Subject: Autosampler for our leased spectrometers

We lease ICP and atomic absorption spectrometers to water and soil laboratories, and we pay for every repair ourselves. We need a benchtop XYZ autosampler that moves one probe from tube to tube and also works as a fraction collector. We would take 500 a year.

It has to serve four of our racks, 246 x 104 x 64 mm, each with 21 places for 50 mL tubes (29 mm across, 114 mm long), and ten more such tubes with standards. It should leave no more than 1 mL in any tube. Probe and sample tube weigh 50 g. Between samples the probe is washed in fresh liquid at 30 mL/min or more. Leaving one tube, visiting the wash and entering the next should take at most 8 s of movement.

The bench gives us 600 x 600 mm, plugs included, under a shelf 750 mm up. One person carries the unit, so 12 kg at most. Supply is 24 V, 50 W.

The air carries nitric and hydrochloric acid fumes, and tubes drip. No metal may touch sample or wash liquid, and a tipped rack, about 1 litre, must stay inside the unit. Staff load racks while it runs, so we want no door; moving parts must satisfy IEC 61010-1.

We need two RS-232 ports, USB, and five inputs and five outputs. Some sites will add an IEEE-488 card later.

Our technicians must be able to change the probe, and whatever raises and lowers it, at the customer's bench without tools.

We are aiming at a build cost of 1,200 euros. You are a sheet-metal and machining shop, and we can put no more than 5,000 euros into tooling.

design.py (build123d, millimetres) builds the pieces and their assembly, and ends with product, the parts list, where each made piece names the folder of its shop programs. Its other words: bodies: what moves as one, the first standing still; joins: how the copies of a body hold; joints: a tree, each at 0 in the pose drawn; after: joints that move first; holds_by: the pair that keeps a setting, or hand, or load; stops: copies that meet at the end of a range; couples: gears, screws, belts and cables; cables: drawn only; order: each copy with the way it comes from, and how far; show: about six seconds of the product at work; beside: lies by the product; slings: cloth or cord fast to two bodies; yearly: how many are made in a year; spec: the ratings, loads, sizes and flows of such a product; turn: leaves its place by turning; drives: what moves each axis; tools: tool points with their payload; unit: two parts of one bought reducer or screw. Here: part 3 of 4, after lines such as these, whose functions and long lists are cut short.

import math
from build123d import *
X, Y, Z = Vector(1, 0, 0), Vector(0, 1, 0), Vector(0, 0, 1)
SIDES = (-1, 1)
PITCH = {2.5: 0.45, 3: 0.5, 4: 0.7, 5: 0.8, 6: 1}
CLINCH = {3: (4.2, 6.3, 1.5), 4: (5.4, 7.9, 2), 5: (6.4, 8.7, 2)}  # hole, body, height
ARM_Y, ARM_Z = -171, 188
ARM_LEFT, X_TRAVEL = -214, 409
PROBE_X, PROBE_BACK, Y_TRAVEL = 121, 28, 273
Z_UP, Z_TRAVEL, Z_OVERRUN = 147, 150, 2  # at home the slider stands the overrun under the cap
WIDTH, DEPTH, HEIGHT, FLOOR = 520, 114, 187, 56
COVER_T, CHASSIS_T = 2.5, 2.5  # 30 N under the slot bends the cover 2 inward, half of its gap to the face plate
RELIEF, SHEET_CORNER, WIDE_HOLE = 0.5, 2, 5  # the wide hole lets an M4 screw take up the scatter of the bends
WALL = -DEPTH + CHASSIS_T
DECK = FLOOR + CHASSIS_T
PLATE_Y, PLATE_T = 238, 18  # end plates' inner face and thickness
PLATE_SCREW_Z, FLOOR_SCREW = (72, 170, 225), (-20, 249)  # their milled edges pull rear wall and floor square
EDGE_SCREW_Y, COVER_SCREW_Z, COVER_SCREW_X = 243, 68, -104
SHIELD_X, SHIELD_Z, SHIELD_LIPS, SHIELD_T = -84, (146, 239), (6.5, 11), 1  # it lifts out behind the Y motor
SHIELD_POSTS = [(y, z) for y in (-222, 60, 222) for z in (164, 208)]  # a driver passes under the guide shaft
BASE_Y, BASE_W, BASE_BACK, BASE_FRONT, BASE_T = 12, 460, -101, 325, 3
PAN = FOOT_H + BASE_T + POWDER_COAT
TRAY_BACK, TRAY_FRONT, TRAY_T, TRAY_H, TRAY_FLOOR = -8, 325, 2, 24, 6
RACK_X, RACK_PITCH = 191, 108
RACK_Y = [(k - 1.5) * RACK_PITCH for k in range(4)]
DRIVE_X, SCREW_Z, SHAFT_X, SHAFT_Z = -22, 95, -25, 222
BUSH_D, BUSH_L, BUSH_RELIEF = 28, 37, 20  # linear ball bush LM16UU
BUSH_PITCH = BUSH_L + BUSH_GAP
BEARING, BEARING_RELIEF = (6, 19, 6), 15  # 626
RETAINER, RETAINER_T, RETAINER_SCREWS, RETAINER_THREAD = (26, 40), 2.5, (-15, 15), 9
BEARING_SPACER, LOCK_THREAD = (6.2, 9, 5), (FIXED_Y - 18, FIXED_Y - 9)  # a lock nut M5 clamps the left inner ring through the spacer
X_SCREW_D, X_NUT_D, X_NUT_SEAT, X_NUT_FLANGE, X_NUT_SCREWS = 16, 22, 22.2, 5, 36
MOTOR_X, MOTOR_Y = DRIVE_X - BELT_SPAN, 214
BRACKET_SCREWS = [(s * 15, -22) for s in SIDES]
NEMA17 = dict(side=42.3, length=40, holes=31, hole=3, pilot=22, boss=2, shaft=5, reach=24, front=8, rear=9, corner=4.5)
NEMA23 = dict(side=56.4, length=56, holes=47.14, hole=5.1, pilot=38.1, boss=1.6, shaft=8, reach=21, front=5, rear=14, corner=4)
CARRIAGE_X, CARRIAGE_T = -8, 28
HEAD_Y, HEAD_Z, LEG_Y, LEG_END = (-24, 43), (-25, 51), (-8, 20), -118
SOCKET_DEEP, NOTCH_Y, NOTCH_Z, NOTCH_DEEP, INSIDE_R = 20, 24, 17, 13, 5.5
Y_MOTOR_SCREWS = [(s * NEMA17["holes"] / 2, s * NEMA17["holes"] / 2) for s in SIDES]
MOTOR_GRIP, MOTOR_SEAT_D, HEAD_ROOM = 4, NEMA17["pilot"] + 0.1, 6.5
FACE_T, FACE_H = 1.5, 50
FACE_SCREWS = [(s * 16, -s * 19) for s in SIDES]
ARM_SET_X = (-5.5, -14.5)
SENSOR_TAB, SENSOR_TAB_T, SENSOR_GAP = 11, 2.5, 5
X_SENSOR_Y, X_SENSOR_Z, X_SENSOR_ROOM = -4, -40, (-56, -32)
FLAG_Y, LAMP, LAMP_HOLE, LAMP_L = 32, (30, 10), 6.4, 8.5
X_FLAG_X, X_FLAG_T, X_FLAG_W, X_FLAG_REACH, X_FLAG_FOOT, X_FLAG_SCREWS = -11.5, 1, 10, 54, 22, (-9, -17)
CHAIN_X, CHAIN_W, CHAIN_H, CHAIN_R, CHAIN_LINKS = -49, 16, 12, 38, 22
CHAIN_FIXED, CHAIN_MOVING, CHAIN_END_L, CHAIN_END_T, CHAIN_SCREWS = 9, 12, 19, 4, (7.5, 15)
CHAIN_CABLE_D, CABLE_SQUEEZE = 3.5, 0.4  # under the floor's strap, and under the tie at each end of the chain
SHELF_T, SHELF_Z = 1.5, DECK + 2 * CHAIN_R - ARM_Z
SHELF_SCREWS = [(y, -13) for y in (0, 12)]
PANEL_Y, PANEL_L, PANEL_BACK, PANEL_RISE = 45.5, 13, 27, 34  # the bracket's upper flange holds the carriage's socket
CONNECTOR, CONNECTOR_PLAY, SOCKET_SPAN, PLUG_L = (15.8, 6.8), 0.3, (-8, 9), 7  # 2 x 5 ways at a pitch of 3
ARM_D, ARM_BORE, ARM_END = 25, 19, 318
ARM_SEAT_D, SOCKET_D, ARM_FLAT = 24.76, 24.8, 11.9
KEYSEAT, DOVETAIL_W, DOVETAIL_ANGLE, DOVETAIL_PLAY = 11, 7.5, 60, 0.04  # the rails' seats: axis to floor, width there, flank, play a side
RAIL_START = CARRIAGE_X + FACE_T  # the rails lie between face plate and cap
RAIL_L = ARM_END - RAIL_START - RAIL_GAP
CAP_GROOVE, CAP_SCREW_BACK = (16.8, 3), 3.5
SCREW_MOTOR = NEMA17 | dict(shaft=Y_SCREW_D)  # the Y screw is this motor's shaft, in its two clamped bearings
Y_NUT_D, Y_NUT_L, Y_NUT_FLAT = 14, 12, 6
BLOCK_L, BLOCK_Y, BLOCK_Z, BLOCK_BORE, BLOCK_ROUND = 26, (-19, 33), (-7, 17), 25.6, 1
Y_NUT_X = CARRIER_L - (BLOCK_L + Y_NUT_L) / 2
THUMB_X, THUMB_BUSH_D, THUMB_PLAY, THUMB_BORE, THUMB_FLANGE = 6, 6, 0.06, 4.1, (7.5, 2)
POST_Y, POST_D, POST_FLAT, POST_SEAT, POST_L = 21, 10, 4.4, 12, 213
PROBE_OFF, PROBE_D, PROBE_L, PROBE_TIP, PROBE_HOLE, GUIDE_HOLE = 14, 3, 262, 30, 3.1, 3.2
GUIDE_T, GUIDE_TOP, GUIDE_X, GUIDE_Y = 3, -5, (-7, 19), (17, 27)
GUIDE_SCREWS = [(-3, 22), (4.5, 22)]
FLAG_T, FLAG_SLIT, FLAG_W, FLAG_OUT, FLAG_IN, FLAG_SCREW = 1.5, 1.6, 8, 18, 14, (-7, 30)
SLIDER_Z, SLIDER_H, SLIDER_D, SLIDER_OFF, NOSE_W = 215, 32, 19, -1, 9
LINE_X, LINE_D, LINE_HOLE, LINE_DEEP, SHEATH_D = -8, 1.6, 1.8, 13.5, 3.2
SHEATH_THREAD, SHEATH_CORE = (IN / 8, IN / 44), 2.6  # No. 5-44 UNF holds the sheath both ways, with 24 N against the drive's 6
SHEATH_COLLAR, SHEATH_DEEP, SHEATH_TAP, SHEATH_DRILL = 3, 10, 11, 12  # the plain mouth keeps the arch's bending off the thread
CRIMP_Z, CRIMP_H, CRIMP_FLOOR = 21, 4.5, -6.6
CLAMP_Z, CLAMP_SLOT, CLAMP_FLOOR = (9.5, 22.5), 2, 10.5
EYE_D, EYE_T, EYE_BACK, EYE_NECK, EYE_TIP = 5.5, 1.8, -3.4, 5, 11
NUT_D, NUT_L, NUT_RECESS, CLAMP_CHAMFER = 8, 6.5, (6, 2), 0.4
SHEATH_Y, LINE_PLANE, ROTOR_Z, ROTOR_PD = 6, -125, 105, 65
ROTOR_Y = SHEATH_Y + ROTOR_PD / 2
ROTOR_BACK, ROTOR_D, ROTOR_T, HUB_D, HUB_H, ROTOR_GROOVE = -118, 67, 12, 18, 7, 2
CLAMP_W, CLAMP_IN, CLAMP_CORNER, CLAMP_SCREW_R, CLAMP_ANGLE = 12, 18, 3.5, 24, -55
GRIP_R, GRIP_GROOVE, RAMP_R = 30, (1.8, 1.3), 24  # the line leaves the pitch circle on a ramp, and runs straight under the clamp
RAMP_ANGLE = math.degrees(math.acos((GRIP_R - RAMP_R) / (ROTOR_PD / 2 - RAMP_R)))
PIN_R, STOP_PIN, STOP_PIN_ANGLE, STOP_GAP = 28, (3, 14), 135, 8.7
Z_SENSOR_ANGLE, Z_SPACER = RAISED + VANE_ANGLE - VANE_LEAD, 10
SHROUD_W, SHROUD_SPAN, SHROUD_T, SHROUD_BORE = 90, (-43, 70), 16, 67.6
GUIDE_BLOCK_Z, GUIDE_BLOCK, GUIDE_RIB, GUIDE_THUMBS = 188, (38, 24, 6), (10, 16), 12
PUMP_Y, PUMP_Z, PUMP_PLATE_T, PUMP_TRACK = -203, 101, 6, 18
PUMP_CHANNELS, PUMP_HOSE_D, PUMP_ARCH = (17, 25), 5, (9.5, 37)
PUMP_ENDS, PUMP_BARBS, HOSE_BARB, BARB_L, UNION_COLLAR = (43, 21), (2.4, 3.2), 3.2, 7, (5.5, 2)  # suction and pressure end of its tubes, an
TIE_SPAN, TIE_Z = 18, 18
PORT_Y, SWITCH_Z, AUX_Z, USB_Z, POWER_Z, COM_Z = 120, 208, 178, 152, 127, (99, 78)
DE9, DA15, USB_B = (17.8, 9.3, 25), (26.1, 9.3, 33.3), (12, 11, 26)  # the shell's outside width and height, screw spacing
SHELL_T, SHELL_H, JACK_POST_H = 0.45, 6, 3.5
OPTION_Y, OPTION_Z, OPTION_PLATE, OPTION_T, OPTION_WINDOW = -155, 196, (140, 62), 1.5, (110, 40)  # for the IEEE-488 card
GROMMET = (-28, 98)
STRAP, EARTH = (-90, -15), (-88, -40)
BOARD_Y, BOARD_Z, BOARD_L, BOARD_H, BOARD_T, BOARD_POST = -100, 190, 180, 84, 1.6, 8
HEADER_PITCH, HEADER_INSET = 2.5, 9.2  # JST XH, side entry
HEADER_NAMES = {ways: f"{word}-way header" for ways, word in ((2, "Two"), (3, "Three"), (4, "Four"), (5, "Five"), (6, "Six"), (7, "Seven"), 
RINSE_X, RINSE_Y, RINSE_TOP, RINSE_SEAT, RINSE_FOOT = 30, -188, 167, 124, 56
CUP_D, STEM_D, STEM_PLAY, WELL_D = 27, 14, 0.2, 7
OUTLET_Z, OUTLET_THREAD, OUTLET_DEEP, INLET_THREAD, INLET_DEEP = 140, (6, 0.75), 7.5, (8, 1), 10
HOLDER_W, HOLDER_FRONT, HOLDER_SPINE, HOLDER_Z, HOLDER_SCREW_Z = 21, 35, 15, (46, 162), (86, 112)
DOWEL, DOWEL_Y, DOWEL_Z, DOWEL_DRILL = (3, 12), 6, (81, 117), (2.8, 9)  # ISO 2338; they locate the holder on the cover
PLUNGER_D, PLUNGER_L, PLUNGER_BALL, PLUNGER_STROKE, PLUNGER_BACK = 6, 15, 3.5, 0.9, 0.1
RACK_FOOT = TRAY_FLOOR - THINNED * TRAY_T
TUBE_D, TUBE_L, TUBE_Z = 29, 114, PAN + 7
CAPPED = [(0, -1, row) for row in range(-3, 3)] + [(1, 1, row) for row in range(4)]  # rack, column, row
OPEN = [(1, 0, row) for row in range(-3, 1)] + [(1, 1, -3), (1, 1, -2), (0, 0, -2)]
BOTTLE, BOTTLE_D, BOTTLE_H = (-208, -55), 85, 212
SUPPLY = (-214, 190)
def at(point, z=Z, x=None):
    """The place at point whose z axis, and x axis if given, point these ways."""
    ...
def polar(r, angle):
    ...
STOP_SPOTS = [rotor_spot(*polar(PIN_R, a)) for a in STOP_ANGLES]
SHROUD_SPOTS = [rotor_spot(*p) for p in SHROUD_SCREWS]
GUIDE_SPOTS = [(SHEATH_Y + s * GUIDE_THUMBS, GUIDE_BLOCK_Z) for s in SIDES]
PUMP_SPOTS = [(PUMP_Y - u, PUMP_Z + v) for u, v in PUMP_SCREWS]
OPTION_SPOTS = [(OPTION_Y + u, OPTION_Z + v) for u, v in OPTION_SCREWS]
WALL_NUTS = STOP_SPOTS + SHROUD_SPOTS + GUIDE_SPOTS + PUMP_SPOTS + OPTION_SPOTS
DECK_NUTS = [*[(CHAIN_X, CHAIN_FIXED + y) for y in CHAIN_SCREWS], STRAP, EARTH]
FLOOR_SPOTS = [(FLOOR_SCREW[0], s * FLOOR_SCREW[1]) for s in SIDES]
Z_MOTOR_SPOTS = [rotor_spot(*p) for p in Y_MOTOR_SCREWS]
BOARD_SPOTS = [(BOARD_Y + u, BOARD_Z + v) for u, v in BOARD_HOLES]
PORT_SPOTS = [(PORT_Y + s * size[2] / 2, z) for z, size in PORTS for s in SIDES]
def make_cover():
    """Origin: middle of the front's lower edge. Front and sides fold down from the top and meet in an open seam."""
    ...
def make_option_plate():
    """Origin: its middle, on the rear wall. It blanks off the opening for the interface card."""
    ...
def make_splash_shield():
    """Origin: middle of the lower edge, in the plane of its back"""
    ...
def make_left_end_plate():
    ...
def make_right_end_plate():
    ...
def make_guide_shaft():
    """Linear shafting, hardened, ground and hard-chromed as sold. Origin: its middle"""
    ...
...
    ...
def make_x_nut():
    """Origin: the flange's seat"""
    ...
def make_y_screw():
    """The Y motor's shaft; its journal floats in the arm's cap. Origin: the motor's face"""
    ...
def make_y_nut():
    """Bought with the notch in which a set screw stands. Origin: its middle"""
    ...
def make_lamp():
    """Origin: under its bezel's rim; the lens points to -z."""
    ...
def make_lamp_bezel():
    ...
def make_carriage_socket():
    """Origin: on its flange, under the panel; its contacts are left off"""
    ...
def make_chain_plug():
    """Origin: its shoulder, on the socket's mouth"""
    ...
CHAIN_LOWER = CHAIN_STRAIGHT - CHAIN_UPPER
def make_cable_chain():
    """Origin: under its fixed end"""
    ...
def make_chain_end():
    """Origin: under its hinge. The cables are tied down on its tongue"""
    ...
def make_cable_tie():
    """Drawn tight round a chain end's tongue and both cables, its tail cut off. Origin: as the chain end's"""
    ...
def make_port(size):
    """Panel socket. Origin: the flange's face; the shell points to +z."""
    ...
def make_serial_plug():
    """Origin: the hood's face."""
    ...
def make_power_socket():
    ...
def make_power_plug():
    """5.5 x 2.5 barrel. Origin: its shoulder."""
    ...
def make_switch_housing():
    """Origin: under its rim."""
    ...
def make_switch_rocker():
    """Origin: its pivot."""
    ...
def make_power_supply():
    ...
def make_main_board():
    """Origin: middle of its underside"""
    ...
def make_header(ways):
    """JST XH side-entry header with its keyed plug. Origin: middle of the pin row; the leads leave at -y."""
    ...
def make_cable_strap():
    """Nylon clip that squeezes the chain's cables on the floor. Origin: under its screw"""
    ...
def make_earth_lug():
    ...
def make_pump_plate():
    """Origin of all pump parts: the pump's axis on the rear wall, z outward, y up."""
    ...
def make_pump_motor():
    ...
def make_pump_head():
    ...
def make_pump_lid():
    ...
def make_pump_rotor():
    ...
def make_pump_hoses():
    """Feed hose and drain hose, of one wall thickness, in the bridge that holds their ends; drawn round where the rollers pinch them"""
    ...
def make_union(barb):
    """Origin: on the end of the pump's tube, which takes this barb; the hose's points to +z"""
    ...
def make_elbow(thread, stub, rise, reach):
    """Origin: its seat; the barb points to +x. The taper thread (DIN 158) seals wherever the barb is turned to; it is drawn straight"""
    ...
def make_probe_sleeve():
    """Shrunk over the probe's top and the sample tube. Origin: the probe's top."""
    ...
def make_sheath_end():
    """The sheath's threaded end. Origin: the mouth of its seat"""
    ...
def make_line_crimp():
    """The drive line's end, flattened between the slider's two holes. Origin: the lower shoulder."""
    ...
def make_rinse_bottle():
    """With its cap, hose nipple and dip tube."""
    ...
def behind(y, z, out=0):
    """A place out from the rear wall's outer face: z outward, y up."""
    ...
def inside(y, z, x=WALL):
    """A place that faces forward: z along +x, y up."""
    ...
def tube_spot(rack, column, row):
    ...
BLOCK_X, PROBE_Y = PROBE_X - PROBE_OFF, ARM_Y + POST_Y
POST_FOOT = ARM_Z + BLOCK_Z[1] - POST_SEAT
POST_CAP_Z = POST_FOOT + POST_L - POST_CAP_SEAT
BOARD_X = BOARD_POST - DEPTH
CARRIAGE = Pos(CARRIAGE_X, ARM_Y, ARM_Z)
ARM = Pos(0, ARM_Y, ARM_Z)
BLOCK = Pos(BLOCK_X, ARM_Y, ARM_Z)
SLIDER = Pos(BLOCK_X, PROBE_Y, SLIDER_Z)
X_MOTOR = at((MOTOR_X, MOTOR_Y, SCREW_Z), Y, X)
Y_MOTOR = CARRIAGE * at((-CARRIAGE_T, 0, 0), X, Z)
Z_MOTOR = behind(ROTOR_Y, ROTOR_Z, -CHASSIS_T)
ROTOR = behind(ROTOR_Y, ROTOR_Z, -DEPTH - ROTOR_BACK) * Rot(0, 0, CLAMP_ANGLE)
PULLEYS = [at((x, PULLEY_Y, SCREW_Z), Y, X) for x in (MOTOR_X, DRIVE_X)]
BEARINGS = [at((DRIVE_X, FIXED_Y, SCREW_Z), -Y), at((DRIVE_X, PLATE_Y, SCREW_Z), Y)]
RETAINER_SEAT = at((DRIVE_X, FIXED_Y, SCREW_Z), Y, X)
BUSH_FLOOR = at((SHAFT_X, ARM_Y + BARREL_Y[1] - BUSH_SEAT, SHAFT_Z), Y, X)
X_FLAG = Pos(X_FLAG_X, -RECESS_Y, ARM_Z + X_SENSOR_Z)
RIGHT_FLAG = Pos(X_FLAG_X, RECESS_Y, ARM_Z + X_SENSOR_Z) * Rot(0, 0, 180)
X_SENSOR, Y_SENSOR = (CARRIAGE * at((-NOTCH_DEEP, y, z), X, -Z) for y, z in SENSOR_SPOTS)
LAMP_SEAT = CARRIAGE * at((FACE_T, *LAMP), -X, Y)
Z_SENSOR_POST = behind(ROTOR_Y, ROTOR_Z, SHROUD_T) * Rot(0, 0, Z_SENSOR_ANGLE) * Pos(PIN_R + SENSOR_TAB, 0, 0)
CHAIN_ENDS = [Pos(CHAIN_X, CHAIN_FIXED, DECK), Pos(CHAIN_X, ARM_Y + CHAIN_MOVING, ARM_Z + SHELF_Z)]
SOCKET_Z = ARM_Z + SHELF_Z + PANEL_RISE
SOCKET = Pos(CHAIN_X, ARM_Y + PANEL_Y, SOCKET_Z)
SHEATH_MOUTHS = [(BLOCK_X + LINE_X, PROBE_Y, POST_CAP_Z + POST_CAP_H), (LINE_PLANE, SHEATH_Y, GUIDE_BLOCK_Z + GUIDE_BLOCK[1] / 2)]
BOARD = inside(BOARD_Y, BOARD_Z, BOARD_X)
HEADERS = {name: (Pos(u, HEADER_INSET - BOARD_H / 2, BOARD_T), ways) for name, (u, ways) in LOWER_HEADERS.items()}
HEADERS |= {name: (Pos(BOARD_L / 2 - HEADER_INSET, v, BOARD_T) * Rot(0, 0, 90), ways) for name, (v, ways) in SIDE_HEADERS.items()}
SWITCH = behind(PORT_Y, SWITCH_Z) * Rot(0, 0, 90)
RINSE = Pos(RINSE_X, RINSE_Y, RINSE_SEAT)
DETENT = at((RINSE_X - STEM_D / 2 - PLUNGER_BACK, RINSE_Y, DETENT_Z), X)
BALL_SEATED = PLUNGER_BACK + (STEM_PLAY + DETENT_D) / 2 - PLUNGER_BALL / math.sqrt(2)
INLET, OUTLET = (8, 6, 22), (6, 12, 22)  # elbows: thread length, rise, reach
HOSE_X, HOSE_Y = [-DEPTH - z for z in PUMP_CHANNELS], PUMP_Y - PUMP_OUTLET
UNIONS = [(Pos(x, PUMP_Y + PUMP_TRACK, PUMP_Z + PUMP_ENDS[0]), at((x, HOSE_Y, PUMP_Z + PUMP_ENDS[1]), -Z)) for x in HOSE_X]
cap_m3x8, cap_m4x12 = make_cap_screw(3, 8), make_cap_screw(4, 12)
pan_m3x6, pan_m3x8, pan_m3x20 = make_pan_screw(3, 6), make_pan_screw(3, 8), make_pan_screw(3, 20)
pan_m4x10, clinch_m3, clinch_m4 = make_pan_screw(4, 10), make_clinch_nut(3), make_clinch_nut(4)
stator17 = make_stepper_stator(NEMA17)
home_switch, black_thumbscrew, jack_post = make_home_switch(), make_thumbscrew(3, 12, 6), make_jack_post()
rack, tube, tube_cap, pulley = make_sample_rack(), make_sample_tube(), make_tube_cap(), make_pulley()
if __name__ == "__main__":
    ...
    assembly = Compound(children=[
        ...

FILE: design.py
        *[inside(y, z) * clinch_m3 for y, z in WALL_NUTS],  # Wall nut
        *[at((x, y, FLOOR), -Z) * clinch_m3 for x, y in DECK_NUTS],  # Deck nut
        *[inside(y, z, -DEPTH) * make_ring(3, CLINCH[3][0], BOARD_POST) for y, z in BOARD_SPOTS],  # Board standoff
        *[inside(y, z, -DEPTH) * make_ring(3, CLINCH[3][0], DEPTH + SHIELD_X) for y, z in SHIELD_POSTS],  # Shield standoff
        Pos(SHIELD_X, 0, SHIELD_Z[0]) * make_splash_shield(),  # Splash shield-1
        *[inside(y, z, SHIELD_X + SHIELD_T) * pan_m3x6 for y, z in SHIELD_POSTS],  # Shield screw
        Pos(DRIVE_X, -PLATE_Y, SCREW_Z) * make_left_end_plate(),  # Left end plate-1
        Pos(DRIVE_X, PLATE_Y, SCREW_Z) * make_right_end_plate(),  # Right end plate-1
        *[behind(s * EDGE_SCREW_Y, z) * pan_m4x10 for s in SIDES for z in PLATE_SCREW_Z],  # End plate screw
        *[at((x, y, FLOOR), -Z) * pan_m4x10 for x, y in FLOOR_SPOTS],  # Floor screw
        Pos(0, 0, FLOOR) * make_cover(),  # Cover-1
        *[inside(s * EDGE_SCREW_Y, COVER_SCREW_Z, 0) * make_wafer_screw() for s in SIDES],  # Cover front screw
        *[Pos(COVER_SCREW_X, s * EDGE_SCREW_Y, FLOOR + HEIGHT) * make_wafer_screw() for s in SIDES],  # Cover top screw

        at((SHAFT_X, 0, SHAFT_Z), Y) * make_guide_shaft(),  # Guide shaft-1
        *[at((SHAFT_X, s * (PLATE_Y + PLATE_T), SHAFT_Z), Y * s) * make_countersunk_screw(5, 12) for s in SIDES],  # Shaft screw
        *[place * make_bearing_ring(inner=True) for place in BEARINGS],  # Bearing inner ring
        *[place * make_bearing_ring(inner=False) for place in BEARINGS],  # Bearing outer ring
        RETAINER_SEAT * make_bearing_retainer(),  # Bearing retainer-1
        *[RETAINER_SEAT * Pos(0, v, RETAINER_T) * make_pan_screw(3, 10) for v in RETAINER_SCREWS],  # Retainer screw
        BEARINGS[0] * Pos(0, 0, BEARING[2]) * make_ring(*BEARING_SPACER),  # Bearing spacer-1
        BEARINGS[0] * Pos(0, 0, BEARING[2] + BEARING_SPACER[2]) * make_lock_nut(5),  # Bearing nut-1
        at((DRIVE_X, 0, SCREW_Z), Y, X) * make_x_screw(),  # X lead screw-1
        at((DRIVE_X, ARM_Y + LEG_Y[0], SCREW_Z), Y, X) * make_x_nut(),  # X nut-1
        *[at((DRIVE_X, ARM_Y + LEG_Y[0] - X_NUT_FLANGE, SCREW_Z + s * X_NUT_SCREWS / 2), -Y) * cap_m4x12 for s in SIDES],  # X nut screw
        Pos(MOTOR_X, MOTOR_Y, SCREW_Z) * make_motor_bracket(),  # Motor bracket-1
        *[Pos(MOTOR_X + x, MOTOR_Y + y, DECK + CHASSIS_T) * clinch_m4 for x, y in BRACKET_SCREWS],  # Bracket nut
        *[at((MOTOR_X + x, MOTOR_Y + y, FLOOR), -Z) * make_pan_screw(4, 8) for x, y in BRACKET_SCREWS],  # Bracket screw
        X_MOTOR * make_stepper_caps(NEMA23),  # X motor caps-1
        X_MOTOR * make_stepper_stator(NEMA23),  # X motor stator-1
        X_MOTOR * make_stepper_shaft(NEMA23),  # X motor shaft-1
        *[X_MOTOR * spot * at((0, 0, -NEMA23["front"]), -Z) * make_cap_screw(4, 14) for spot in GridLocations(NEMA23["holes"], NEMA23["holes"], 2, 2)],  # X motor screw
        *[X_MOTOR * spot * Pos(0, 0, CHASSIS_T) * make_lock_nut(4) for spot in GridLocations(NEMA23["holes"], NEMA23["holes"], 2, 2)],  # X motor nut
        *[place * pulley for place in PULLEYS],  # Pulley
        *[place * make_pulley_screws() for place in PULLEYS],  # Pulley set screws
        PULLEYS[0] * Pos(0, 0, 11.5) * make_belt(),  # Belt-1
        X_FLAG * make_x_flag(),  # X flag-1
        RIGHT_FLAG * make_right_x_flag(),  # Right X flag-1
        *[place * at((0, X_FLAG_T, z), Y) * pan_m3x6 for place in (X_FLAG, RIGHT_FLAG) for z in X_FLAG_SCREWS],  # X flag screw

        CARRIAGE * make_carriage(),  # Carriage-1
        *[BUSH_FLOOR * Pos(0, 0, k * BUSH_PITCH) * make_carriage_bush() for k in range(2)],  # Carriage bush
        BUSH_FLOOR * Pos(0, 0, BUSH_L) * make_bush_spacer(),  # Bush spacer-1

        BUSH_FLOOR * Pos(0, 0, BUSH_PITCH + BUSH_L) * make_circlip(),  # Bush circlip-1
        CARRIAGE * inside(0, 0, 0) * make_face_plate(),  # Face plate-1
        *[CARRIAGE * inside(y, z, FACE_T) * make_button_screw(3, 8) for y, z in FACE_SCREWS],  # Face plate screw
        LAMP_SEAT * make_lamp(),  # Power lamp-1
        LAMP_SEAT * make_lamp_bezel(),  # Lamp bezel-1
        X_SENSOR * home_switch,  # Home sensor-1
        Y_SENSOR * home_switch,  # Home sensor-2
        *[place * Pos(SENSOR_TAB, 0, SENSOR_TAB_T) * pan_m3x8 for place in (X_SENSOR, Y_SENSOR)],  # Sensor screw
        CARRIAGE * Pos(-CARRIAGE_T, 0, SHELF_Z) * make_chain_bracket(),  # Chain bracket-1
        *[CARRIAGE * at((-CARRIAGE_T - SHELF_T, y, SHELF_Z + z), -X) * pan_m3x8 for y, z in SHELF_SCREWS],  # Chain bracket screw
        CHAIN_ENDS[0] * make_cable_chain(),  # Cable chain-1
        *[place * make_chain_end() for place in CHAIN_ENDS],  # Chain end
        *[CHAIN_ENDS[1] * at((0, y, -SHELF_T), -Z) * clinch_m3 for y in CHAIN_SCREWS],  # Chain bracket nut
        *[CHAIN_ENDS[0] * Pos(0, y, CHAIN_END_T) * make_countersunk_screw(3, 8) for y in CHAIN_SCREWS],  # Fixed end screw
        *[CHAIN_ENDS[1] * Pos(0, y, CHAIN_END_T) * make_countersunk_screw(3, 8) for y in CHAIN_SCREWS],  # Moving end screw
        *[place * make_cable_tie() for place in CHAIN_ENDS],  # Cable tie
        SOCKET * make_carriage_socket(),  # Carriage socket-1
        SOCKET * Pos(0, 0, SOCKET_SPAN[0]) * make_chain_plug(),  # Chain plug-1
        Pos(*STRAP, DECK) * make_cable_strap(),  # Cable strap-1
        Pos(*STRAP, DECK + 1) * pan_m3x6,  # Strap screw-1
        Pos(*EARTH, DECK) * make_earth_lug(),  # Earth lug-1
        Pos(*EARTH, DECK + 0.8) * pan_m3x6,  # Earth screw-1

        Y_MOTOR * make_stepper_caps(SCREW_MOTOR),  # Y motor caps-1
        Y_MOTOR * stator17,  # Y motor stator-1
        Y_MOTOR * make_y_screw(),  # Y lead screw-1
        *[CARRIAGE * inside(y, z, MOTOR_GRIP - CARRIAGE_T) * cap_m3x8 for y, z in Y_MOTOR_SCREWS],  # Y motor screw
        ARM * make_arm_tube(),  # Arm tube-1
        *[CARRIAGE * at((x, -ARM_FLAT - 12, 0), -Y) * make_set_screw(5, 12) for x in ARM_SET_X],  # Arm set screw
        *[ARM * at((RAIL_START + RAIL_L / 2, s * KEYSEAT, 0), Y * s, X) * make_arm_rail() for s in SIDES],  # Arm rail
        inside(ARM_Y, ARM_Z, ARM_END) * make_arm_cap(),  # Arm cap-1
        ARM * at((ARM_END - CAP_SCREW_BACK, 0, -CAP_GROOVE[0] / 2 - 4), -Z) * make_set_screw(2.5, 4),  # Arm cap screw-1

        BLOCK * make_nut_carrier(),  # Nut carrier-1
        BLOCK * inside(0, 0, Y_NUT_X) * make_y_nut(),  # Y nut-1
        BLOCK * Pos(Y_NUT_X, 0, Y_NUT_FLAT + 6) * make_set_screw(2.5, 6),  # Y nut screw-1
        BLOCK * make_y_block(),  # Y block-1
        *[BLOCK * Pos(s * THUMB_X, 0, BLOCK_Z[1]) * make_thumbscrew_bush() for s in SIDES],  # Thumbscrew bush
        *[BLOCK * Pos(s * THUMB_X, 0, BLOCK_Z[1] + THUMB_FLANGE[1]) * make_thumbscrew(4, 12, 9) for s in SIDES],  # Block thumbscrew
        BLOCK * Pos(-BLOCK_L / 2, FLAG_Y, -FLAG_T / 2) * make_y_flag(),  # Y flag-1
        BLOCK * at((*FLAG_SCREW, -FLAG_T / 2 - 4), -Z) * make_set_screw(2.5, 4),  # Y flag screw-1
        BLOCK * Pos(0, 0, GUIDE_TOP) * make_guide_plate(),  # Guide plate-1
        *[BLOCK * at((x, y, GUIDE_TOP - GUIDE_T), -Z) * make_pan_screw(2.5, 8) for x, y in GUIDE_SCREWS],  # Guide plate screw
        Pos(BLOCK_X, PROBE_Y, POST_FOOT) * make_z_post(),  # Z post-1
        at((BLOCK_X - POST_FLAT - 8, PROBE_Y, POST_FOOT + POST_SEAT / 2), -X) * make_set_screw(3, 8),  # Post screw-1
        Pos(BLOCK_X, PROBE_Y, POST_CAP_Z) * make_post_cap(),  # Post cap-1

        SLIDER * make_z_slider(),  # Z slider-1
        SLIDER * Pos(LINE_X, 0, CRIMP_Z) * make_line_crimp(),  # Drive line end-1
        *[SLIDER * at((PROBE_OFF + 0.1, 0, z), X, Z) * make_clamp_eye() for z in CLAMP_Z],  # Clamp eye
        *[SLIDER * at((PROBE_OFF + NOSE_W / 2, 0, z), X, Z) * make_clamp_nut() for z in CLAMP_Z],  # Clamp nut
        Pos(PROBE_X + 0.05, PROBE_Y, PROBE_TIP) * make_ring(0.8, PROBE_D, PROBE_L),  # Probe-1
        Pos(PROBE_X + 0.05, PROBE_Y, PROBE_TIP + PROBE_L) * make_probe_sleeve(),  # Probe sleeve-1

        Z_MOTOR * Rot(0, 0, 90) * make_stepper_caps(NEMA17),  # Z motor caps-1
        Z_MOTOR * Rot(0, 0, 90) * stator17,  # Z motor stator-1
        Z_MOTOR * Rot(0, 0, CLAMP_ANGLE) * make_stepper_shaft(NEMA17),  # Z motor shaft-1
        *[behind(y, z) * pan_m3x6 for y, z in Z_MOTOR_SPOTS],  # Z motor screw
        *[behind(y, z) * make_cap_screw(3, 5) for y, z in STOP_SPOTS],  # Stop screw
        ROTOR * make_z_rotor(),  # Z rotor-1
        ROTOR * at((0, NEMA17["shaft"] / 2 - 0.5 + 6, HUB_SCREW_Z), Y) * make_set_screw(3, 6),  # Rotor screw-1
        ROTOR * Pos(*polar(PIN_R, STOP_PIN_ANGLE), -3.2) * make_grooved_pin(*STOP_PIN),  # Stop pin-1
        ROTOR * Pos(CLAMP_SCREW_R, 0, NOTCH_FLOOR) * make_line_clamp(),  # Line clamp-1
        ROTOR * Pos(CLAMP_SCREW_R, 0, ROTOR_T) * black_thumbscrew,  # Clamp thumbscrew-1
        behind(ROTOR_Y, ROTOR_Z) * make_rotor_shroud(),  # Rotor shroud-1
        *[behind(y, z, SHROUD_T) * pan_m3x20 for y, z in SHROUD_SPOTS],  # Shroud screw
        Z_SENSOR_POST * make_ring(3.2, 6, Z_SPACER),  # Sensor spacer-1
        Z_SENSOR_POST * at((-SENSOR_TAB, 0, Z_SPACER + SENSOR_TAB_T), -Z, X) * home_switch,  # Home sensor-3
        Z_SENSOR_POST * Pos(0, 0, Z_SPACER + SENSOR_TAB_T) * pan_m3x20,  # Z sensor screw-1
        behind(SHEATH_Y, GUIDE_BLOCK_Z) * make_guide_block(),  # Guide block-1
        *[behind(y, z, GUIDE_BLOCK[2]) * black_thumbscrew for y, z in GUIDE_SPOTS],  # Guide thumbscrew
        *[Pos(*mouth) * make_sheath_end() for mouth in SHEATH_MOUTHS],  # Sheath end

        BOARD * make_main_board(),  # Main board-1
        *[inside(y, z, BOARD_X + BOARD_T) * pan_m3x6 for y, z in BOARD_SPOTS],  # Board screw
        *[BOARD * place * make_header(2) for place, ways in HEADERS.values() if ways == 2],  # Two-way header
        BOARD * HEADERS["z home"][0] * make_header(3),  # Three-way header-1
        *[BOARD * place * make_header(4) for place, ways in HEADERS.values() if ways == 4],  # Four-way header
        BOARD * HEADERS["usb"][0] * make_header(5),  # Five-way header-1
        BOARD * HEADERS["serial"][0] * make_header(6),  # Six-way header-1
        BOARD * HEADERS["carriage"][0] * make_header(7),  # Seven-way header-1
        BOARD * HEADERS["aux"][0] * make_header(12),  # Twelve-way header-1
        *[behind(PORT_Y, z, -CHASSIS_T) * make_port(DE9) for z in COM_Z],  # Serial port
        behind(PORT_Y, AUX_Z, -CHASSIS_T) * make_port(DA15),  # Auxiliary port-1
        behind(PORT_Y, USB_Z, -CHASSIS_T) * make_port(USB_B),  # USB port-1
        *[behind(y, z) * jack_post for y, z in PORT_SPOTS],  # Jack post
        behind(PORT_Y, COM_Z[0], JACK_POST_H) * make_serial_plug(),  # Serial plug-1
        behind(PORT_Y, POWER_Z) * make_power_socket(),  # Power socket-1
        inside(PORT_Y, POWER_Z) * make_nut(12, 14, 4.3),  # Power socket nut-1
        behind(PORT_Y, POWER_Z, 2) * make_power_plug(),  # Power plug-1
        Pos(*SUPPLY, 0) * make_power_supply(),  # Power supply-1
        SWITCH * make_switch_housing(),  # Power switch-1
        SWITCH * Pos(0, 0, 1) * Rot(0, 10, 0) * make_switch_rocker(),  # Switch rocker-1
        behind(*GROMMET) * make_grommet(),  # Grommet-1
        behind(OPTION_Y, OPTION_Z) * make_option_plate(),  # Option plate-1
        *[behind(y, z, OPTION_T) * pan_m3x6 for y, z in OPTION_SPOTS],  # Option plate screw

        behind(PUMP_Y, PUMP_Z) * make_pump_plate(),  # Pump plate-1
        behind(PUMP_Y, PUMP_Z) * make_pump_motor(),  # Pump motor-1
        behind(PUMP_Y, PUMP_Z) * make_pump_head(),  # Pump head-1
        behind(PUMP_Y, PUMP_Z) * make_pump_lid(),  # Pump lid-1
        behind(PUMP_Y, PUMP_Z) * make_pump_rotor(),  # Pump rotor-1
        behind(PUMP_Y, PUMP_Z) * make_pump_hoses(),  # Pump hoses-1
        *[behind(y, z, PUMP_PLATE_T) * make_pan_screw(3, 10) for y, z in PUMP_SPOTS],  # Pump screw
        *[place * make_union(PUMP_BARBS[0]) for place in UNIONS[0]],  # Feed union
        *[place * make_union(PUMP_BARBS[1]) for place in UNIONS[1]],  # Drain union
        RINSE * make_rinse_holder(),  # Rinse holder-1
        inside(RINSE_Y, RINSE_SEAT, 0) * make_holder_plate(),  # Holder plate-1
        *[at((-COVER_T, RINSE_Y, z), -X) * make_pan_screw(4, 16) for z in HOLDER_SCREW_Z],  # Holder screw
        *[inside(RINSE_Y + DOWEL_Y, z, -COVER_T) * make_dowel(*DOWEL) for z in DOWEL_Z],  # Holder dowel
        DETENT * make_plunger_body(),  # Detent plunger-1
        DETENT * Pos(0, 0, BALL_SEATED) * make_plunger_ball(),  # Detent ball-1
        RINSE * make_rinse_station(),  # Rinse station-1
        at((RINSE_X, RINSE_Y, RINSE_FOOT), -Z, -Y) * make_elbow(INLET_THREAD[0], *INLET),  # Inlet elbow-1
        at((RINSE_X, RINSE_Y - CUP_D / 2, OUTLET_Z), -Y, -Z) * make_elbow(OUTLET_THREAD[0], *OUTLET),  # Outlet elbow-1
        Pos(*BOTTLE, 0) * make_rinse_bottle(),  # Rinse bottle-1

        *[Pos(RACK_X, BASE_Y + y, PAN + TRAY_FLOOR - RACK_FOOT) * rack for y in RACK_Y[:2]],  # Sample rack
        *[Pos(*tube_spot(*place), TUBE_Z) * tube for place in CAPPED],  # Sample tube
        *[Pos(*tube_spot(*place), TUBE_Z) * tube for place in OPEN],  # Open tube
        *[Pos(*tube_spot(*place), TUBE_Z + TUBE_L) * tube_cap for place in CAPPED],  # Tube cap
    ])


# ---------------------------------------------------------------- pieces, joints and order

BEIGE, WHITE, BLACK, TAN = "#cfd0c8 paint", "#f1f1ec plastic", "black plastic", "#b79b72 plastic"
NATURAL, ANODISED = "#e4e7ee plastic", "#1b1c1e anodised aluminium"
SHEET, BAR, ACETAL = "aluminium 5052-H32", "aluminium 6061-T6", "acetal (POM)"
PEEK = "PPSU"
MOTOR17 = "hybrid stepper motor, 42 mm frame, 40 long, 0.42 N m at 1.7 A"
MOTOR23 = "hybrid stepper motor, 56 mm frame, 56 long, 1.2 N m at 2.8 A"
X_SET = "lead screw 16 x 25.4, PTFE-coated, with flanged acetal nut"
Y_SET = "lead screw stepper motor, 42 mm frame, 40 long, 0.42 N m at 1.7 A, bearings for 200 N of thrust, PTFE-coated screw 10 x 25.4 with round acetal nut"
PULLEY = "timing pulley GT2, 30 teeth, 6 mm belt, bore 8"
PUMP = "peristaltic pump, two channels with hoses of 2 and 3 mm bore, gear motor 24 V 5 W, 100 rpm"
PLUNGER = "ball plunger M6 x 15, socket, stainless, 7 to 14 N"
PROBE = "carbon-fibre sample probe 3 x 262, PTFE liner, bore 0.8"
SEMS = "socket cap screw M5 x 10 with captive washer, ISO 10644"
ROCKER = "snap-in rocker switch, on-off, 6 A"
INDICATOR = "snap-in panel LED indicator, green, 2.1 V 20 mA, for a 6.4 mm hole, with leads"
DC_SOCKET = "panel DC power jack, 2.5 mm pin, 24 V 5 A"


def thread(male, d, start, end, pitch=None):
    return {"male": male, "d": d, "pitch": pitch or PITCH[d], "from": list(start), "to": list(end)}


def bought(name, material, finish, grams, **more):
    return {"bought": name, "material": material, "finish": finish, "grams": grams, **more}


def all_of(name, count):
    return [f"{name}-{k + 1}" for k in range(count)]


def put(copies, way, travel):
    return {"put": [copies] if isinstance(copies, str) else copies, "from": list(way), "travel": travel}


def motor(axis):
    return [f"{axis} motor {part}-1" for part in ("caps", "stator", "shaft")]


def port_threads(size):
    return [thread(False, 3, (s * size[2] / 2, 0, 0), (s * size[2] / 2, 0, -3)) for s in SIDES]


MADE = {
    "Base pan": (SHEET, BEIGE), "Tray": ("PP", "#e6ebf0 plastic"), "Standards rack": ("PP", "#e6ebf0 plastic"),
    "Chassis": (SHEET, BEIGE), "Cover": (SHEET, BEIGE), "Splash shield": (SHEET, ANODISED),
    "Left end plate": (BAR, ANODISED), "Right end plate": (BAR, ANODISED), "Guide shaft": ("hardened shaft steel", "chrome"),
    "Motor bracket": (SHEET, ANODISED), "X flag": (SHEET, ANODISED), "Right X flag": (SHEET, ANODISED), "Carriage": (BAR, ANODISED), "Bearing retainer": (SHEET, ANODISED),
    "Face plate": (SHEET, BEIGE), "Chain bracket": (SHEET, ANODISED), "Option plate": (SHEET, BEIGE),
    "Arm tube": (BAR, "#dcdcd4 paint"), "Arm rail": (ACETAL, WHITE), "Arm cap": (ACETAL, WHITE), "Nut carrier": (ACETAL, BLACK),
    "Y block": (ACETAL, WHITE), "Thumbscrew bush": (PEEK, TAN), "Y flag": (ACETAL, BLACK), "Guide plate": (PEEK, WHITE),
    "Z post": (BAR, "#a8946c anodised aluminium"), "Post cap": (ACETAL, WHITE), "Z slider": (ACETAL, WHITE),
    "Clamp eye": (PEEK, TAN), "Clamp nut": (PEEK, TAN), "Z rotor": (ACETAL, BLACK), "Line clamp": (ACETAL, WHITE),
    "Rotor shroud": (ACETAL, "#d6d2c4 plastic"), "Guide block": (ACETAL, "#d6d2c4 plastic"),
    "Rinse station": ("PP", NATURAL), "Rinse holder": (ACETAL, NATURAL), "Main board": ("FR4", "green plastic"), "Holder plate": (SHEET, BEIGE),
    "Bush spacer": (ACETAL, BLACK),
}
# Set screws in metal, and the screws of the carriage and the motors, get medium threadlocker; set screws in acetal are held by its grip.
STANDARD = {
    "CLINCH M3": ["Wall nut", "Deck nut", "Chain bracket nut"], "CLINCH M4": ["Foot nut", "Bracket nut"], "CLINCH M5": ["Floor nut"],
    "STANDOFF M3x8": ["Board standoff"], "STANDOFF M3x14": ["Tray stop"], "STANDOFF M3x30": ["Shield standoff"],
    "ISO4762 M3x5": ["Stop screw"], "ISO4762 M3x8": ["Y motor screw"], "ISO4762 M4x12": ["X nut screw"], "ISO4762 M4x14": ["X motor screw"],
    "ISO10642 M5x12": ["Shaft screw"], "ISO2338 3x12": ["Holder dowel"],
    "ISO7045 M3x6": ["X flag screw", "Option plate screw", "Strap screw", "Earth screw", "Z motor screw", "Board screw"],
    "ISO7045 M3x8": ["Sensor screw", "Chain bracket screw"], "ISO7045 M3x10": ["Pump screw", "Retainer screw"], "ISO7045 M3x20": ["Shroud screw", "Z sensor screw"],
    "ISO7045 M4x8": ["Bracket screw"], "ISO7045 M4x10": ["Foot screw", "End plate screw", "Floor screw"], "ISO7045 M4x16": ["Holder screw"],
    "ISO7380 M3x8": ["Face plate screw"], "ISO10642 M3x8": ["Fixed end screw", "Moving end screw"],
    "ISO4026 M2.5x4": ["Y flag screw", "Arm cap screw"], "ISO4026 M2.5x6": ["Y nut screw"],
    "ISO4026 M3x6": ["Rotor screw"], "ISO4026 M3x8": ["Post screw"], "ISO4026 M5x12": ["Arm set screw"],
    "ISO10511 M4": ["X motor nut"], "ISO10511 M5": ["Bearing nut"],
    "BEARING 626": ["Bearing inner ring", "Bearing outer ring"],
}
NEMA17_THREADS = [thread(False, 3, spot.position, spot.position - Z * 4.5) for spot in GridLocations(NEMA17["holes"], NEMA17["holes"], 2, 2)]
pieces = {name: {"folder": name.lower().replace(" ", "_"), "material": material, "finish": finish} for name, (material, finish) in MADE.items()}
pieces["Clamp eye"]["threads"] = [thread(True, 3, (0, 0, EYE_NECK + 1), (0, 0, EYE_TIP))]
pieces["Clamp nut"]["threads"] = [thread(False, 3, (0, 0, NUT_RECESS[1]), (0, 0, NUT_L))]
pieces |= {name: {"bought": size, "finish": "stainless steel"} for size, names in STANDARD.items() for name in names}
pieces |= {
    "Foot": bought("rubber foot 20 x 15, screw hole M4, 9 kg", "rubber", "black rubber", 4.8),
    "Shield screw": {"bought": "ISO7045 M3x6", "finish": "blackened steel"},
    **{name: bought("wafer-head screw M4 x 10, cross recess", "stainless steel 304", "stainless steel", 1.2, threads=[thread(True, 4, (0, 0, 0), (0, 0, -10))]) for name in ("Cover front screw", "Cover top screw")},
    "Base screw": bought(SEMS, "stainless steel 304", "stainless steel", 3.4, threads=[thread(True, 5, (0, 0, 0), (0, 0, -10))]),
    "Base washer": bought(SEMS, "stainless steel 304", "stainless steel", 0.45),
    "Guide plate screw": bought("pan head screw M2.5 x 8, cross recess, PVDF", "PVDF", "#eeeadb plastic", 0.13, threads=[thread(True, 2.5, (0, 0, 0), (0, 0, -8))]),
    "Carriage bush": bought("linear ball bush 16 x 28 x 37, stainless, sealed, 774 N", "stainless steel 440C", "ground steel", 69),
    "Bush circlip": bought("bore circlip DIN 472 28 x 1.2, groove 29.4 x 1.3", "stainless spring steel", "stainless steel", 1.8, flexible=True),
    "Bearing spacer": bought("round spacer M6 x 5, bore 6.2, outside 9, stainless", "stainless steel 303", "stainless steel", 1.3),
    "Detent plunger": bought(PLUNGER, "stainless steel 303", "stainless steel", 2.53, threads=[thread(True, PLUNGER_D, (0, 0, -PLUNGER_L), (0, 0, 0))]),
    "Detent ball": bought(PLUNGER, "stainless steel 440C", "stainless steel", 0.175),
    "Stop pin": bought("grooved pin ISO 8740 3 x 14", "stainless steel 303", "stainless steel", 0.75),
    "X motor caps": bought(MOTOR23, "die-cast aluminium", "aluminium", 106),
    "X motor stator": bought(MOTOR23, "laminated steel", "black paint", 585),
    "X motor shaft": bought(MOTOR23, "stainless steel 303", "ground steel", 9.4),
    "Y motor caps": bought(Y_SET, "die-cast aluminium", "aluminium", 53, threads=NEMA17_THREADS),
    "Y motor stator": bought(Y_SET, "laminated steel", "black paint", 223),
    "Z motor caps": bought(MOTOR17, "die-cast aluminium", "aluminium", 53, threads=NEMA17_THREADS),
    "Z motor stator": bought(MOTOR17, "laminated steel", "black paint", 223),
    "Z motor shaft": bought(MOTOR17, "stainless steel 303", "ground steel", 4.1),
    "X lead screw": bought(X_SET, "stainless steel 303", "blackened steel", 600, threads=[thread(True, 5, *[(0, 0, z) for z in LOCK_THREAD])]),
    "X nut": bought(X_SET, ACETAL, BLACK, 14),
    "Y lead screw": bought(Y_SET, "stainless steel 303", "blackened steel", 180),
    "Y nut": bought(Y_SET, ACETAL, BLACK, 1.5),
    "Pulley": bought(PULLEY, "aluminium 6061", "aluminium", 8.4, threads=[thread(False, 4, way * 4 + Z * 3.5, way * 8 + Z * 3.5) for way in (X, Y)]),
    "Pulley set screws": bought(PULLEY, "steel 45H", "black steel", 0.5, threads=[thread(True, 4, way * r + Z * 3.5, way * (r + 3) + Z * 3.5) for way, r in ((X, 4), (Y, 3.5))]),
    "Belt": bought("timing belt round-tooth 2 mm, 6 wide, endless, 158 long, 79 teeth", "rubber", "black rubber", 1.2, flexible=True),
    "Home sensor": bought("slotted optical sensor 5 V, gap 5, one screw tab, with leads", "PC", BLACK, 2),
    "Power lamp": bought(INDICATOR, "PC", "#0d5a38 plastic", 0.3),
    "Lamp bezel": bought(INDICATOR, "pa66", BLACK, 0.2),
    "Cable chain": bought("cable drag chain 16 x 12, bend radius 38, 22 links, bars snap open", "PA6", BLACK, 30, flexible=True),
    "Chain end": bought("end bracket with strain relief tongue for cable drag chain 16 x 12", "PA6", BLACK, 2),
    "Cable tie": bought("cable tie 2.5 x 100, nylon, 80 N", "pa66", BLACK, 0.3, flexible=True),
    "Carriage socket": bought("snap-in panel connector, 3 mm pitch, 2 x 5 ways, keyed, 5 A", "pa66", BLACK, 2),
    "Chain plug": bought("latching cable plug, 3 mm pitch, 2 x 5 ways, keyed, 5 A", "pa66", BLACK, 1.8),
    "Cable strap": bought("nylon flat cable clip 12 x 3, M3", "PA6", BLACK, 0.4),
    "Earth lug": bought("crimp ring terminal M3", "copper", "tin", 0.5),
    "Sensor spacer": bought("round spacer M3 x 10, bore 3.2, outside 6, nylon", "PA6", BLACK, 0.2),
    "Grommet": bought("rubber grommet for a 6 mm hole, bore 3, 2.5 mm panel", "rubber", "black rubber", 0.3, flexible=True),
    "Block thumbscrew": bought("knurled thumbscrew M4 x 12, PVDF", "PVDF", "#eeeadb plastic", 1.4, threads=[thread(True, 4, (0, 0, 0), (0, 0, -12))]),
    **{name: bought("thumbscrew M3 x 12, stainless, black knurled cap", "stainless steel 304", BLACK, 1.5, threads=[thread(True, 3, (0, 0, 0), (0, 0, -12))]) for name in ("Clamp thumbscrew", "Guide thumbscrew")},
    "Probe": bought(PROBE, "carbon fibre", "#2c3036 plastic", 3),
    "Probe sleeve": bought(PROBE, "PTFE", "clear", 0.08),
    "Sheath end": bought("PTFE tube 3.2 x 1.8, cut to length, ends threaded No. 5-44", "PTFE", WHITE, 0.12,
                         threads=[thread(True, SHEATH_THREAD[0], (0, 0, SHEATH_THREAD[1] - SHEATH_COLLAR), (0, 0, -SHEATH_DEEP), SHEATH_THREAD[1])]),
    "Drive line end": bought("PEEK tube 1.6, cut to 1092", "PEEK", TAN, 0.035),
    **{name: bought(f"JST XH header with plug, {ways} ways, 3 A", "PA6", WHITE, 0.3 * ways) for ways, name in HEADER_NAMES.items()},
    "Serial port": bought("D-sub DE-9 panel connector", "steel", "nickel", 8, threads=port_threads(DE9)),
    "Auxiliary port": bought("D-sub DA-15 panel connector", "steel", "nickel", 11, threads=port_threads(DA15)),
    "USB port": bought("USB type B panel socket", "PBT", "nickel", 8, threads=port_threads(USB_B)),
    "Jack post": bought("D-sub jack post M3 x 5", "brass", "nickel", 0.6, threads=[thread(True, 3, (0, 0, 0), (0, 0, -5)), thread(False, 2.5, (0, 0, 3.5), (0, 0, -1))]),
    "Serial plug": bought("RS-232 lead with moulded DE-9 plug", "PVC", "#9a9084 plastic", 25, threads=[thread(True, 2.5, (s * DE9[2] / 2, 0, 0), (s * DE9[2] / 2, 0, -3)) for s in SIDES]),
    "Power socket": bought(DC_SOCKET, "pa6, glass-filled", BLACK, 2.6, threads=[thread(True, 12, (0, 0, -14), (0, 0, 0), 1)]),
    "Power socket nut": bought(DC_SOCKET, "brass, nickel-plated", "nickel", 2.1, threads=[thread(False, 12, (0, 0, 0), (0, 0, 4.3), 1)]),
    "Power plug": bought("moulded DC plug 5.5 x 2.5, 5 A", "PVC", BLACK, 10),
    "Power supply": bought("desktop power supply 100-240 V to 24 V 3.3 A 80 W, class II", "PC", BLACK, 380),
    "Power switch": bought(ROCKER, "pa66", BLACK, 2.8),
    "Switch rocker": bought(ROCKER, "pa66", BLACK, 0.9),
    "Pump plate": bought(PUMP, "PA6-GF30", BLACK, 48),
    "Pump motor": bought(PUMP, "steel", "zinc steel", 150),
    "Pump head": bought(PUMP, "PC", "#aeb0b8 plastic", 50),
    "Pump lid": bought(PUMP, "PC", BLACK, 5),
    "Pump rotor": bought(PUMP, ACETAL, WHITE, 18),
    "Pump hoses": bought(PUMP, "TPE", "#8a6f55 plastic", 12),
    "Feed union": bought("barbed reducing union 2.4 to 3.2 mm, PP", "PP", NATURAL, 0.1),
    "Drain union": bought("barbed straight union 3.2 mm, PP", "PP", NATURAL, 0.1),
    "Inlet elbow": bought("hose elbow M8 x 1 taper to 3.2 mm barb, PP", "PP", NATURAL, 1.2, threads=[thread(True, INLET_THREAD[0], (0, 0, 0), (0, 0, -INLET[0]), INLET_THREAD[1])]),
    "Outlet elbow": bought("hose elbow M6 x 0.75 taper to 3.2 mm barb, PP", "PP", NATURAL, 1.2, threads=[thread(True, OUTLET_THREAD[0], (0, 0, 0), (0, 0, -OUTLET[0]), OUTLET_THREAD[1])]),
    "Rinse bottle": bought("rinse bottle 1 L with cap and dip tube", "HDPE", "#cfcdc8 plastic", 90, prop=True),
    "Sample rack": bought("sample rack 246 x 104 x 64, 21 places of 30.5", "PP", "#1747b0 plastic", 140, prop=True),
    "Sample tube": bought("conical sample tube 50 mL", "PP", "clear", 9, prop=True, threads=[thread(True, TUBE_D, (0, 0, TUBE_L - 10), (0, 0, TUBE_L), 1.5)]),
    "Open tube": bought("conical sample tube 50 mL, without cap", "PP", "clear", 9, prop=True),
    "Tube cap": bought("screw cap for a 50 mL tube", "HDPE", "#cc2630 plastic", 3, prop=True, threads=[thread(False, TUBE_D, (0, 0, -10), (0, 0, 0), 1.5)]),
}

def run(d, *corners):
    """Points of a cable laid through (body, x, y, z) corners, each rounded to 3.3 diameters."""
    bodies, points = [c[0] for c in corners], [Vector(*c[1:]) for c in corners]
    ways = [(b - a).normalized() for a, b in zip(points, points[1:])]
    through = [[bodies[0], points[0], ways[0]]]
    for body, p, a, b in zip(bodies[1:], points[1:], ways, ways[1:]):
        back = 3.3 * d * math.tan(math.radians(a.get_angle(b)) / 2)
        through += [[body, p - a * back, a], [body, p + b * back, b]]
    return through + [[bodies[-1], points[-1], ways[-1]]]


def fixed(*points):
    return [("frame", *p) for p in points]


def riding(*points):
    """Corners on the carriage; y counts from the arm."""
    return [("carriage", x, ARM_Y + y, z) for x, y, z in points]


def lead(d, finish, *points):
    return {"d": d, "finish": finish, "through": run(d, *fixed(*points))}


def plug(name, offset=0):
    """Where a lead leaves its plug on the main board."""
    return tuple((BOARD * HEADERS[name][0] * Pos(offset, -HEADER_INSET - 2.5, 3)).position)


def down(name, z, offset=0):
    """From a plug on the board's lower edge down to z."""
    return plug(name, offset), (*plug(name, offset)[:2], z)


def chained(name, lane):
    """A cable from the board, under the strap and through the chain to its plug."""
    d = CHAIN_CABLE_D
    x, low, wall = CHAIN_X + lane, DECK + CHAIN_END_T + d / 2, STRAP[0] - 10.3 - lane
    bend, turn, floor, high = CHAIN_FIXED - CHAIN_LOWER, 58 + lane, DECK + d / 2, low + 2 * CHAIN_R
    start = run(d, *fixed(plug(name), (wall, plug(name)[1], floor), (wall, turn, floor), (x, turn, low), (x, CHAIN_FIXED, low)))
    loop = [["carriage", [x, bend - polar(CHAIN_R, a)[1], low + CHAIN_R - polar(CHAIN_R, a)[0]], [0, -polar(1, a)[0], polar(1, a)[1]]] for a in (0, 45, 90, 135)]
    end = run(d, *riding((x, bend - ARM_Y, high), (x, PANEL_Y, high), (x, PANEL_Y, SOCKET_Z + SOCKET_SPAN[0] - PLUG_L)))
    return {"d": d, "finish": GREY, "through": start + loop + end}


def pigtail(d, finish, u, v, z, x, *points):
    """A lead on the carriage. It leaves the socket at u, v from its middle, rises to z, runs across to x and on through the points."""
    start, y = CHAIN_X + u, PANEL_Y + v
    return {"d": d, "finish": finish, "through": run(d, *riding((start, y, SOCKET_Z + SOCKET_SPAN[1]), (start, y, z), (x, y, z), *points))}


GREY, RED, HOSE = "#8c8f94 plastic", "red plastic", "#dfe6e2 plastic"
LINE_AT, PLUG_X = BLOCK_X + LINE_X, plug("power")[0]
NOTCH_LEAD, LAMP_BACK, LAMP_Z = CARRIAGE_X - NOTCH_DEEP + 1.3, CARRIAGE_X + FACE_T - LAMP_L, ARM_Z + LAMP[1]
Y_SENSOR_LEAD, SENSOR_LEAD_Z = CARRIAGE_X - NOTCH_DEEP + 5, ARM_Z - 3.5
SUCTION_Z, PRESSURE_Z = PUMP_Z + PUMP_ENDS[0] + UNION_COLLAR[1], PUMP_Z + PUMP_ENDS[1] - UNION_COLLAR[1]
SHEATH = [
    ["block", SHEATH_MOUTHS[0], Z], ["block", [LINE_AT, PROBE_Y, 415], Z],
    ["block", [LINE_AT - 6, PROBE_Y + 2, 482], [-0.18, 0.05, 1]], ["block", [LINE_AT - 34, PROBE_Y + 12, 570], [-0.55, 0.2, 0.8]],
    ["frame", [-42, -18, 568], [-0.65, 0.25, -0.7]], ["frame", [-98, 0, 472], [-0.4, 0.1, -1]], ["frame", [-130, SHEATH_Y, 325], -Z],
    ["frame", [LINE_PLANE, SHEATH_Y, GUIDE_BLOCK_Z + 20], -Z], ["frame", SHEATH_MOUTHS[1], -Z],
]
RAMP = [ROTOR * Pos(*RAMP_CENTRE, NOTCH_FLOOR + LINE_D / 2) * Rot(0, 0, share * RAMP_ANGLE) * Pos(RAMP_R, 0, 0) for share in (1, 0.5, 0)]
ON_ROTOR = [["z rotor", place.position, -place.y_axis.direction] for place in (*RAMP, RAMP[-1] * Pos(0, RELIEF - CLAMP_W, 0))]

# Supply: class II desktop unit, 100-240 V to 24 V 3.3 A -> power plug and socket -> rocker switch (6 A; it cuts every drive) -> "power" header, fuse 3 A.
# 24 V rail, 2 A at most: three chopper drivers (2 A rms each) and the pump's transistor. 5 V rail, 0.5 A from the board's converter: logic, sensors, lamp.
# X motor, 0.9 A: driver U5, "x motor" header.  Z motor, 0.8 A: U4, "z motor".  Both on 4 x 0.34 mm2.  Y motor, 1 A: U3, "y motor", on 4 x 0.14 mm2 through the chain.
# While the X home sensor is dark, or its lead is broken, Q2 cuts U5 to 0.12 A. U5 also reports a stall to the controller.
# While the lift goes down, Q3 cuts U4 to 0.27 A. While the Y block goes back, Q4 cuts U3 to 0.14 A. The pump waits while the arm moves.
# Pump, 0.2 A: Q1, "pump".  X and Y home sensors, lamp: "carriage", on 6 x 0.08 mm2 through the chain.  Z home sensor: "z home", through the grommet.
# Both cables of the chain are tied at each of its ends, and end in one plug; motor, sensors and lamp have their own short leads to the carriage's socket.
# Two RS-232 ports: U6, "serial".  USB: U7, "usb".  Five inputs and five outputs: U8, "aux".  The headers carry 3 A.
# The earth lug bonds the supply's minus to the chassis. There is no brake, encoder or fan.
cables = [
    # Z drive line, its sheath, and the sample tube on its way to the spectrometer. All three arch freely between cap and guide block;
    {"d": LINE_D, "finish": TAN, "through": [["slider", [LINE_AT, PROBE_Y, SLIDER_Z + SLIDER_H], Z], *SHEATH, ["frame", [LINE_PLANE, SHEATH_Y, ROTOR_Z], -Z], *ON_ROTOR]},
    {"d": SHEATH_D, "finish": WHITE, "through": SHEATH},
    {"d": 1.6, "finish": HOSE, "through": [
        ["slider", [PROBE_X, PROBE_Y, PROBE_TIP + PROBE_L], Z], ["slider", [PROBE_X - 2, PROBE_Y - 5, 346], [-0.15, -0.15, 1]],
        ["block", [LINE_AT + 2, PROBE_Y - 12, 405], [-0.2, 0, 1]],
        *[[body, Vector(p) - Y * 2.6, way] for body, p, way in SHEATH[2:7]], ["frame", [-140, 40, 205], [-0.4, 0.6, -0.7]], ["frame", [-215, 90, 170], [-1, 0.2, -0.2]]]},
    # Supply
    lead(3.5, BLACK, (-DEPTH - 54, PORT_Y, POWER_Z), (-200, PORT_Y, POWER_Z), (SUPPLY[0], 100, 16), (SUPPLY[0], SUPPLY[1] - 62.5, 16)),
    lead(1.8, RED, (-95.5, PORT_Y, POWER_Z), (-87.5, PORT_Y, POWER_Z), (-87.5, 142, POWER_Z), (-87.5, 142, SWITCH_Z), (-87.5, PORT_Y, SWITCH_Z), (-94, PORT_Y, SWITCH_Z)),
    lead(1.8, RED, *down("power", 139, -1.25), (-87.5, 95, 139), (-87.5, 95, SWITCH_Z + 7), (-87.5, PORT_Y, SWITCH_Z + 7), (-94, PORT_Y, SWITCH_Z + 7)),
    lead(1.8, BLACK, *down("power", 136.5, 1.25), (-87.5, 100, 136.5), (-87.5, 100, POWER_Z - 4), (-87.5, PORT_Y, POWER_Z - 4), (-95.5, PORT_Y, POWER_Z - 4)),
    lead(1.8, "green plastic", (EARTH[0] + 13, EARTH[1], DECK + 1.6), (-66, EARTH[1], DECK + 1.6), (-66, PORT_Y, 78), (-80, PORT_Y, POWER_Z - 4), (-95.5, PORT_Y, POWER_Z - 4)),
    # Fixed motors and the Z home sensor
    lead(3.5, GREY, *down("x motor", 133), (PLUG_X, 45, 133), (MOTOR_X, 110, 139), (MOTOR_X, MOTOR_Y - 51, 139), (MOTOR_X, MOTOR_Y - 51, SCREW_Z + 31.2)),
    lead(3.5, GREY, *down("z motor", 135), (WALL + 35, plug("z motor")[1], ROTOR_Z), (WALL + 35, ROTOR_Y - 24.15, ROTOR_Z)),
    *[lead(1.4, colour, *down("pump", 135, s * 1.25), (-67, plug("pump", s * 1.25)[1], PUMP_Z - 2 * s), (-67, PUMP_Y + 13.9, PUMP_Z - 2 * s)) for s, colour in zip(SIDES, (RED, BLACK))],
    lead(2, GREY, *down("z home", GROMMET[1]), (PLUG_X, *GROMMET), (-141.2, *GROMMET), tuple((Z_SENSOR_POST * Pos(3.2, 0, Z_SPACER + 1.2)).position)),
    # Through the chain; then from the socket to Y motor, X home sensor, Y home sensor and lamp
    chained("y motor", 1.8), chained("carriage", -1.8),
    pigtail(2.5, BLACK, -5, 0, ARM_Z, -71, (-71, 24.15, ARM_Z)),
    pigtail(2, BLACK, 6, 1.5, SENSOR_LEAD_Z, NOTCH_LEAD, *[(NOTCH_LEAD, y, ARM_Z + X_SENSOR_Z + 4) for y in (PANEL_Y + 1.5, X_SENSOR_Y + 3.2)]),
    pigtail(2, BLACK, 6, -0.8, SENSOR_LEAD_Z, Y_SENSOR_LEAD, (Y_SENSOR_LEAD, FLAG_Y + 3.2, SENSOR_LEAD_Z)),
    *[pigtail(1.2, colour, 1.5 - 1.5 * s, 1.5, LAMP_Z + 0.8 * s, NOTCH_LEAD, *[(x, LAMP[0], LAMP_Z + 0.8 * s) for x in (NOTCH_LEAD, LAMP_BACK)]) for s, colour in zip(SIDES, (BLACK, RED))],
    # Ports
    lead(4.5, GREY, plug("aux"), (PLUG_X, 20, plug("aux")[2]), (-103, 92, AUX_Z), (-103, PORT_Y - DA15[0] / 2, AUX_Z)),
    lead(3.5, BLACK, plug("usb"), (PLUG_X, 62, plug("usb")[2]), (-103, 88, USB_Z), (-103, PORT_Y - USB_B[0] / 2, USB_Z)),
    *[lead(3, GREY, plug("serial", 3 * s), (PLUG_X, 18, plug("serial", 3 * s)[2]), (-104, 40, 150 + 2 * s), (-104, 78 + 2 * s, 150 + 2 * s), (-104, 78 + 2 * s, z), (-104, PORT_Y - DE9[0] / 2, z)) for s, z in zip((1, -1), COM_Z)],
    lead(5, "#9a9084 plastic", (-DEPTH - 53.5, PORT_Y, COM_Z[0]), (-190, PORT_Y, COM_Z[0]), (-225, 70, 2.5), (-290, 40, 2.5)),
    # Rinse hoses: bottle to pump, pump to the station's foot, overflow to pump, pump to waste. Each is pushed over its barbs
    {"d": PUMP_HOSE_D, "finish": HOSE, "through": [
        ["frame", [*BOTTLE, BOTTLE_H + 20], Z], ["frame", [-170, -118, 272], [0.55, -0.85, 0]], ["frame", [-126, PUMP_Y + PUMP_TRACK, 228], -Z],
        ["frame", [HOSE_X[0], PUMP_Y + PUMP_TRACK, SUCTION_Z], -Z]]},
    lead(PUMP_HOSE_D, HOSE, (HOSE_X[0], HOSE_Y, PRESSURE_Z), (HOSE_X[0], HOSE_Y, 3), (-122, -122, 3), (8, -122, 3), (8, -232, 8), (RINSE_X, -232, RINSE_FOOT - INLET[1]), (RINSE_X, RINSE_Y - INLET[2] + BARB_L, RINSE_FOOT - INLET[1])),
    lead(PUMP_HOSE_D, HOSE, (RINSE_X, RINSE_Y - CUP_D / 2 - OUTLET[1], OUTLET_Z - OUTLET[2] + BARB_L), (RINSE_X, RINSE_Y - CUP_D / 2 - OUTLET[1], 95), (12, -224, 55), (0, -232, 6), (0, -130, 3),
         (-145, -142, 9), (HOSE_X[0] - TIE_SPAN, HOSE_Y, 3), (HOSE_X[0] - TIE_SPAN, HOSE_Y, 168), (HOSE_X[1], PUMP_Y + PUMP_TRACK, 168), (HOSE_X[1], PUMP_Y + PUMP_TRACK, SUCTION_Z)),
    lead(PUMP_HOSE_D, HOSE, (HOSE_X[1], HOSE_Y, PRESSURE_Z), (HOSE_X[1], HOSE_Y, 2.5), (-126, -300, 2.5)),
    # The cord that ties the three hoses together under the pump
    {"d": 1.6, "finish": "black fabric", "through": [["frame", [HOSE_X[0] + x, HOSE_Y + y, TIE_Z + z], way] for x, y, z, way in (
        (-TIE_SPAN / 2, -3.3, 1.6, X), (0, -3.3, 1.6, X), (3.3, 0, 1.6, Y), (0, 3.3, 1.6, -X), (-TIE_SPAN, 3.3, 0, -X), (-TIE_SPAN - 3.3, 0, 0, -Y),
        (-TIE_SPAN, -3.3, 0, X), (-TIE_SPAN / 2, -4, 0, [1, -0.5, 0]), (2, -18, -8, [1, -1, -1]), (22, -26, 0.8 - TIE_Z, X))]},
]

X_RANGE = [ARM_LEFT - ARM_Y, ARM_LEFT + X_TRAVEL - ARM_Y]
Y_RANGE = [PROBE_BACK - PROBE_X, PROBE_BACK + Y_TRAVEL - PROBE_X]
Z_RANGE = [Z_UP - Z_TRAVEL, Z_UP + Z_OVERRUN]
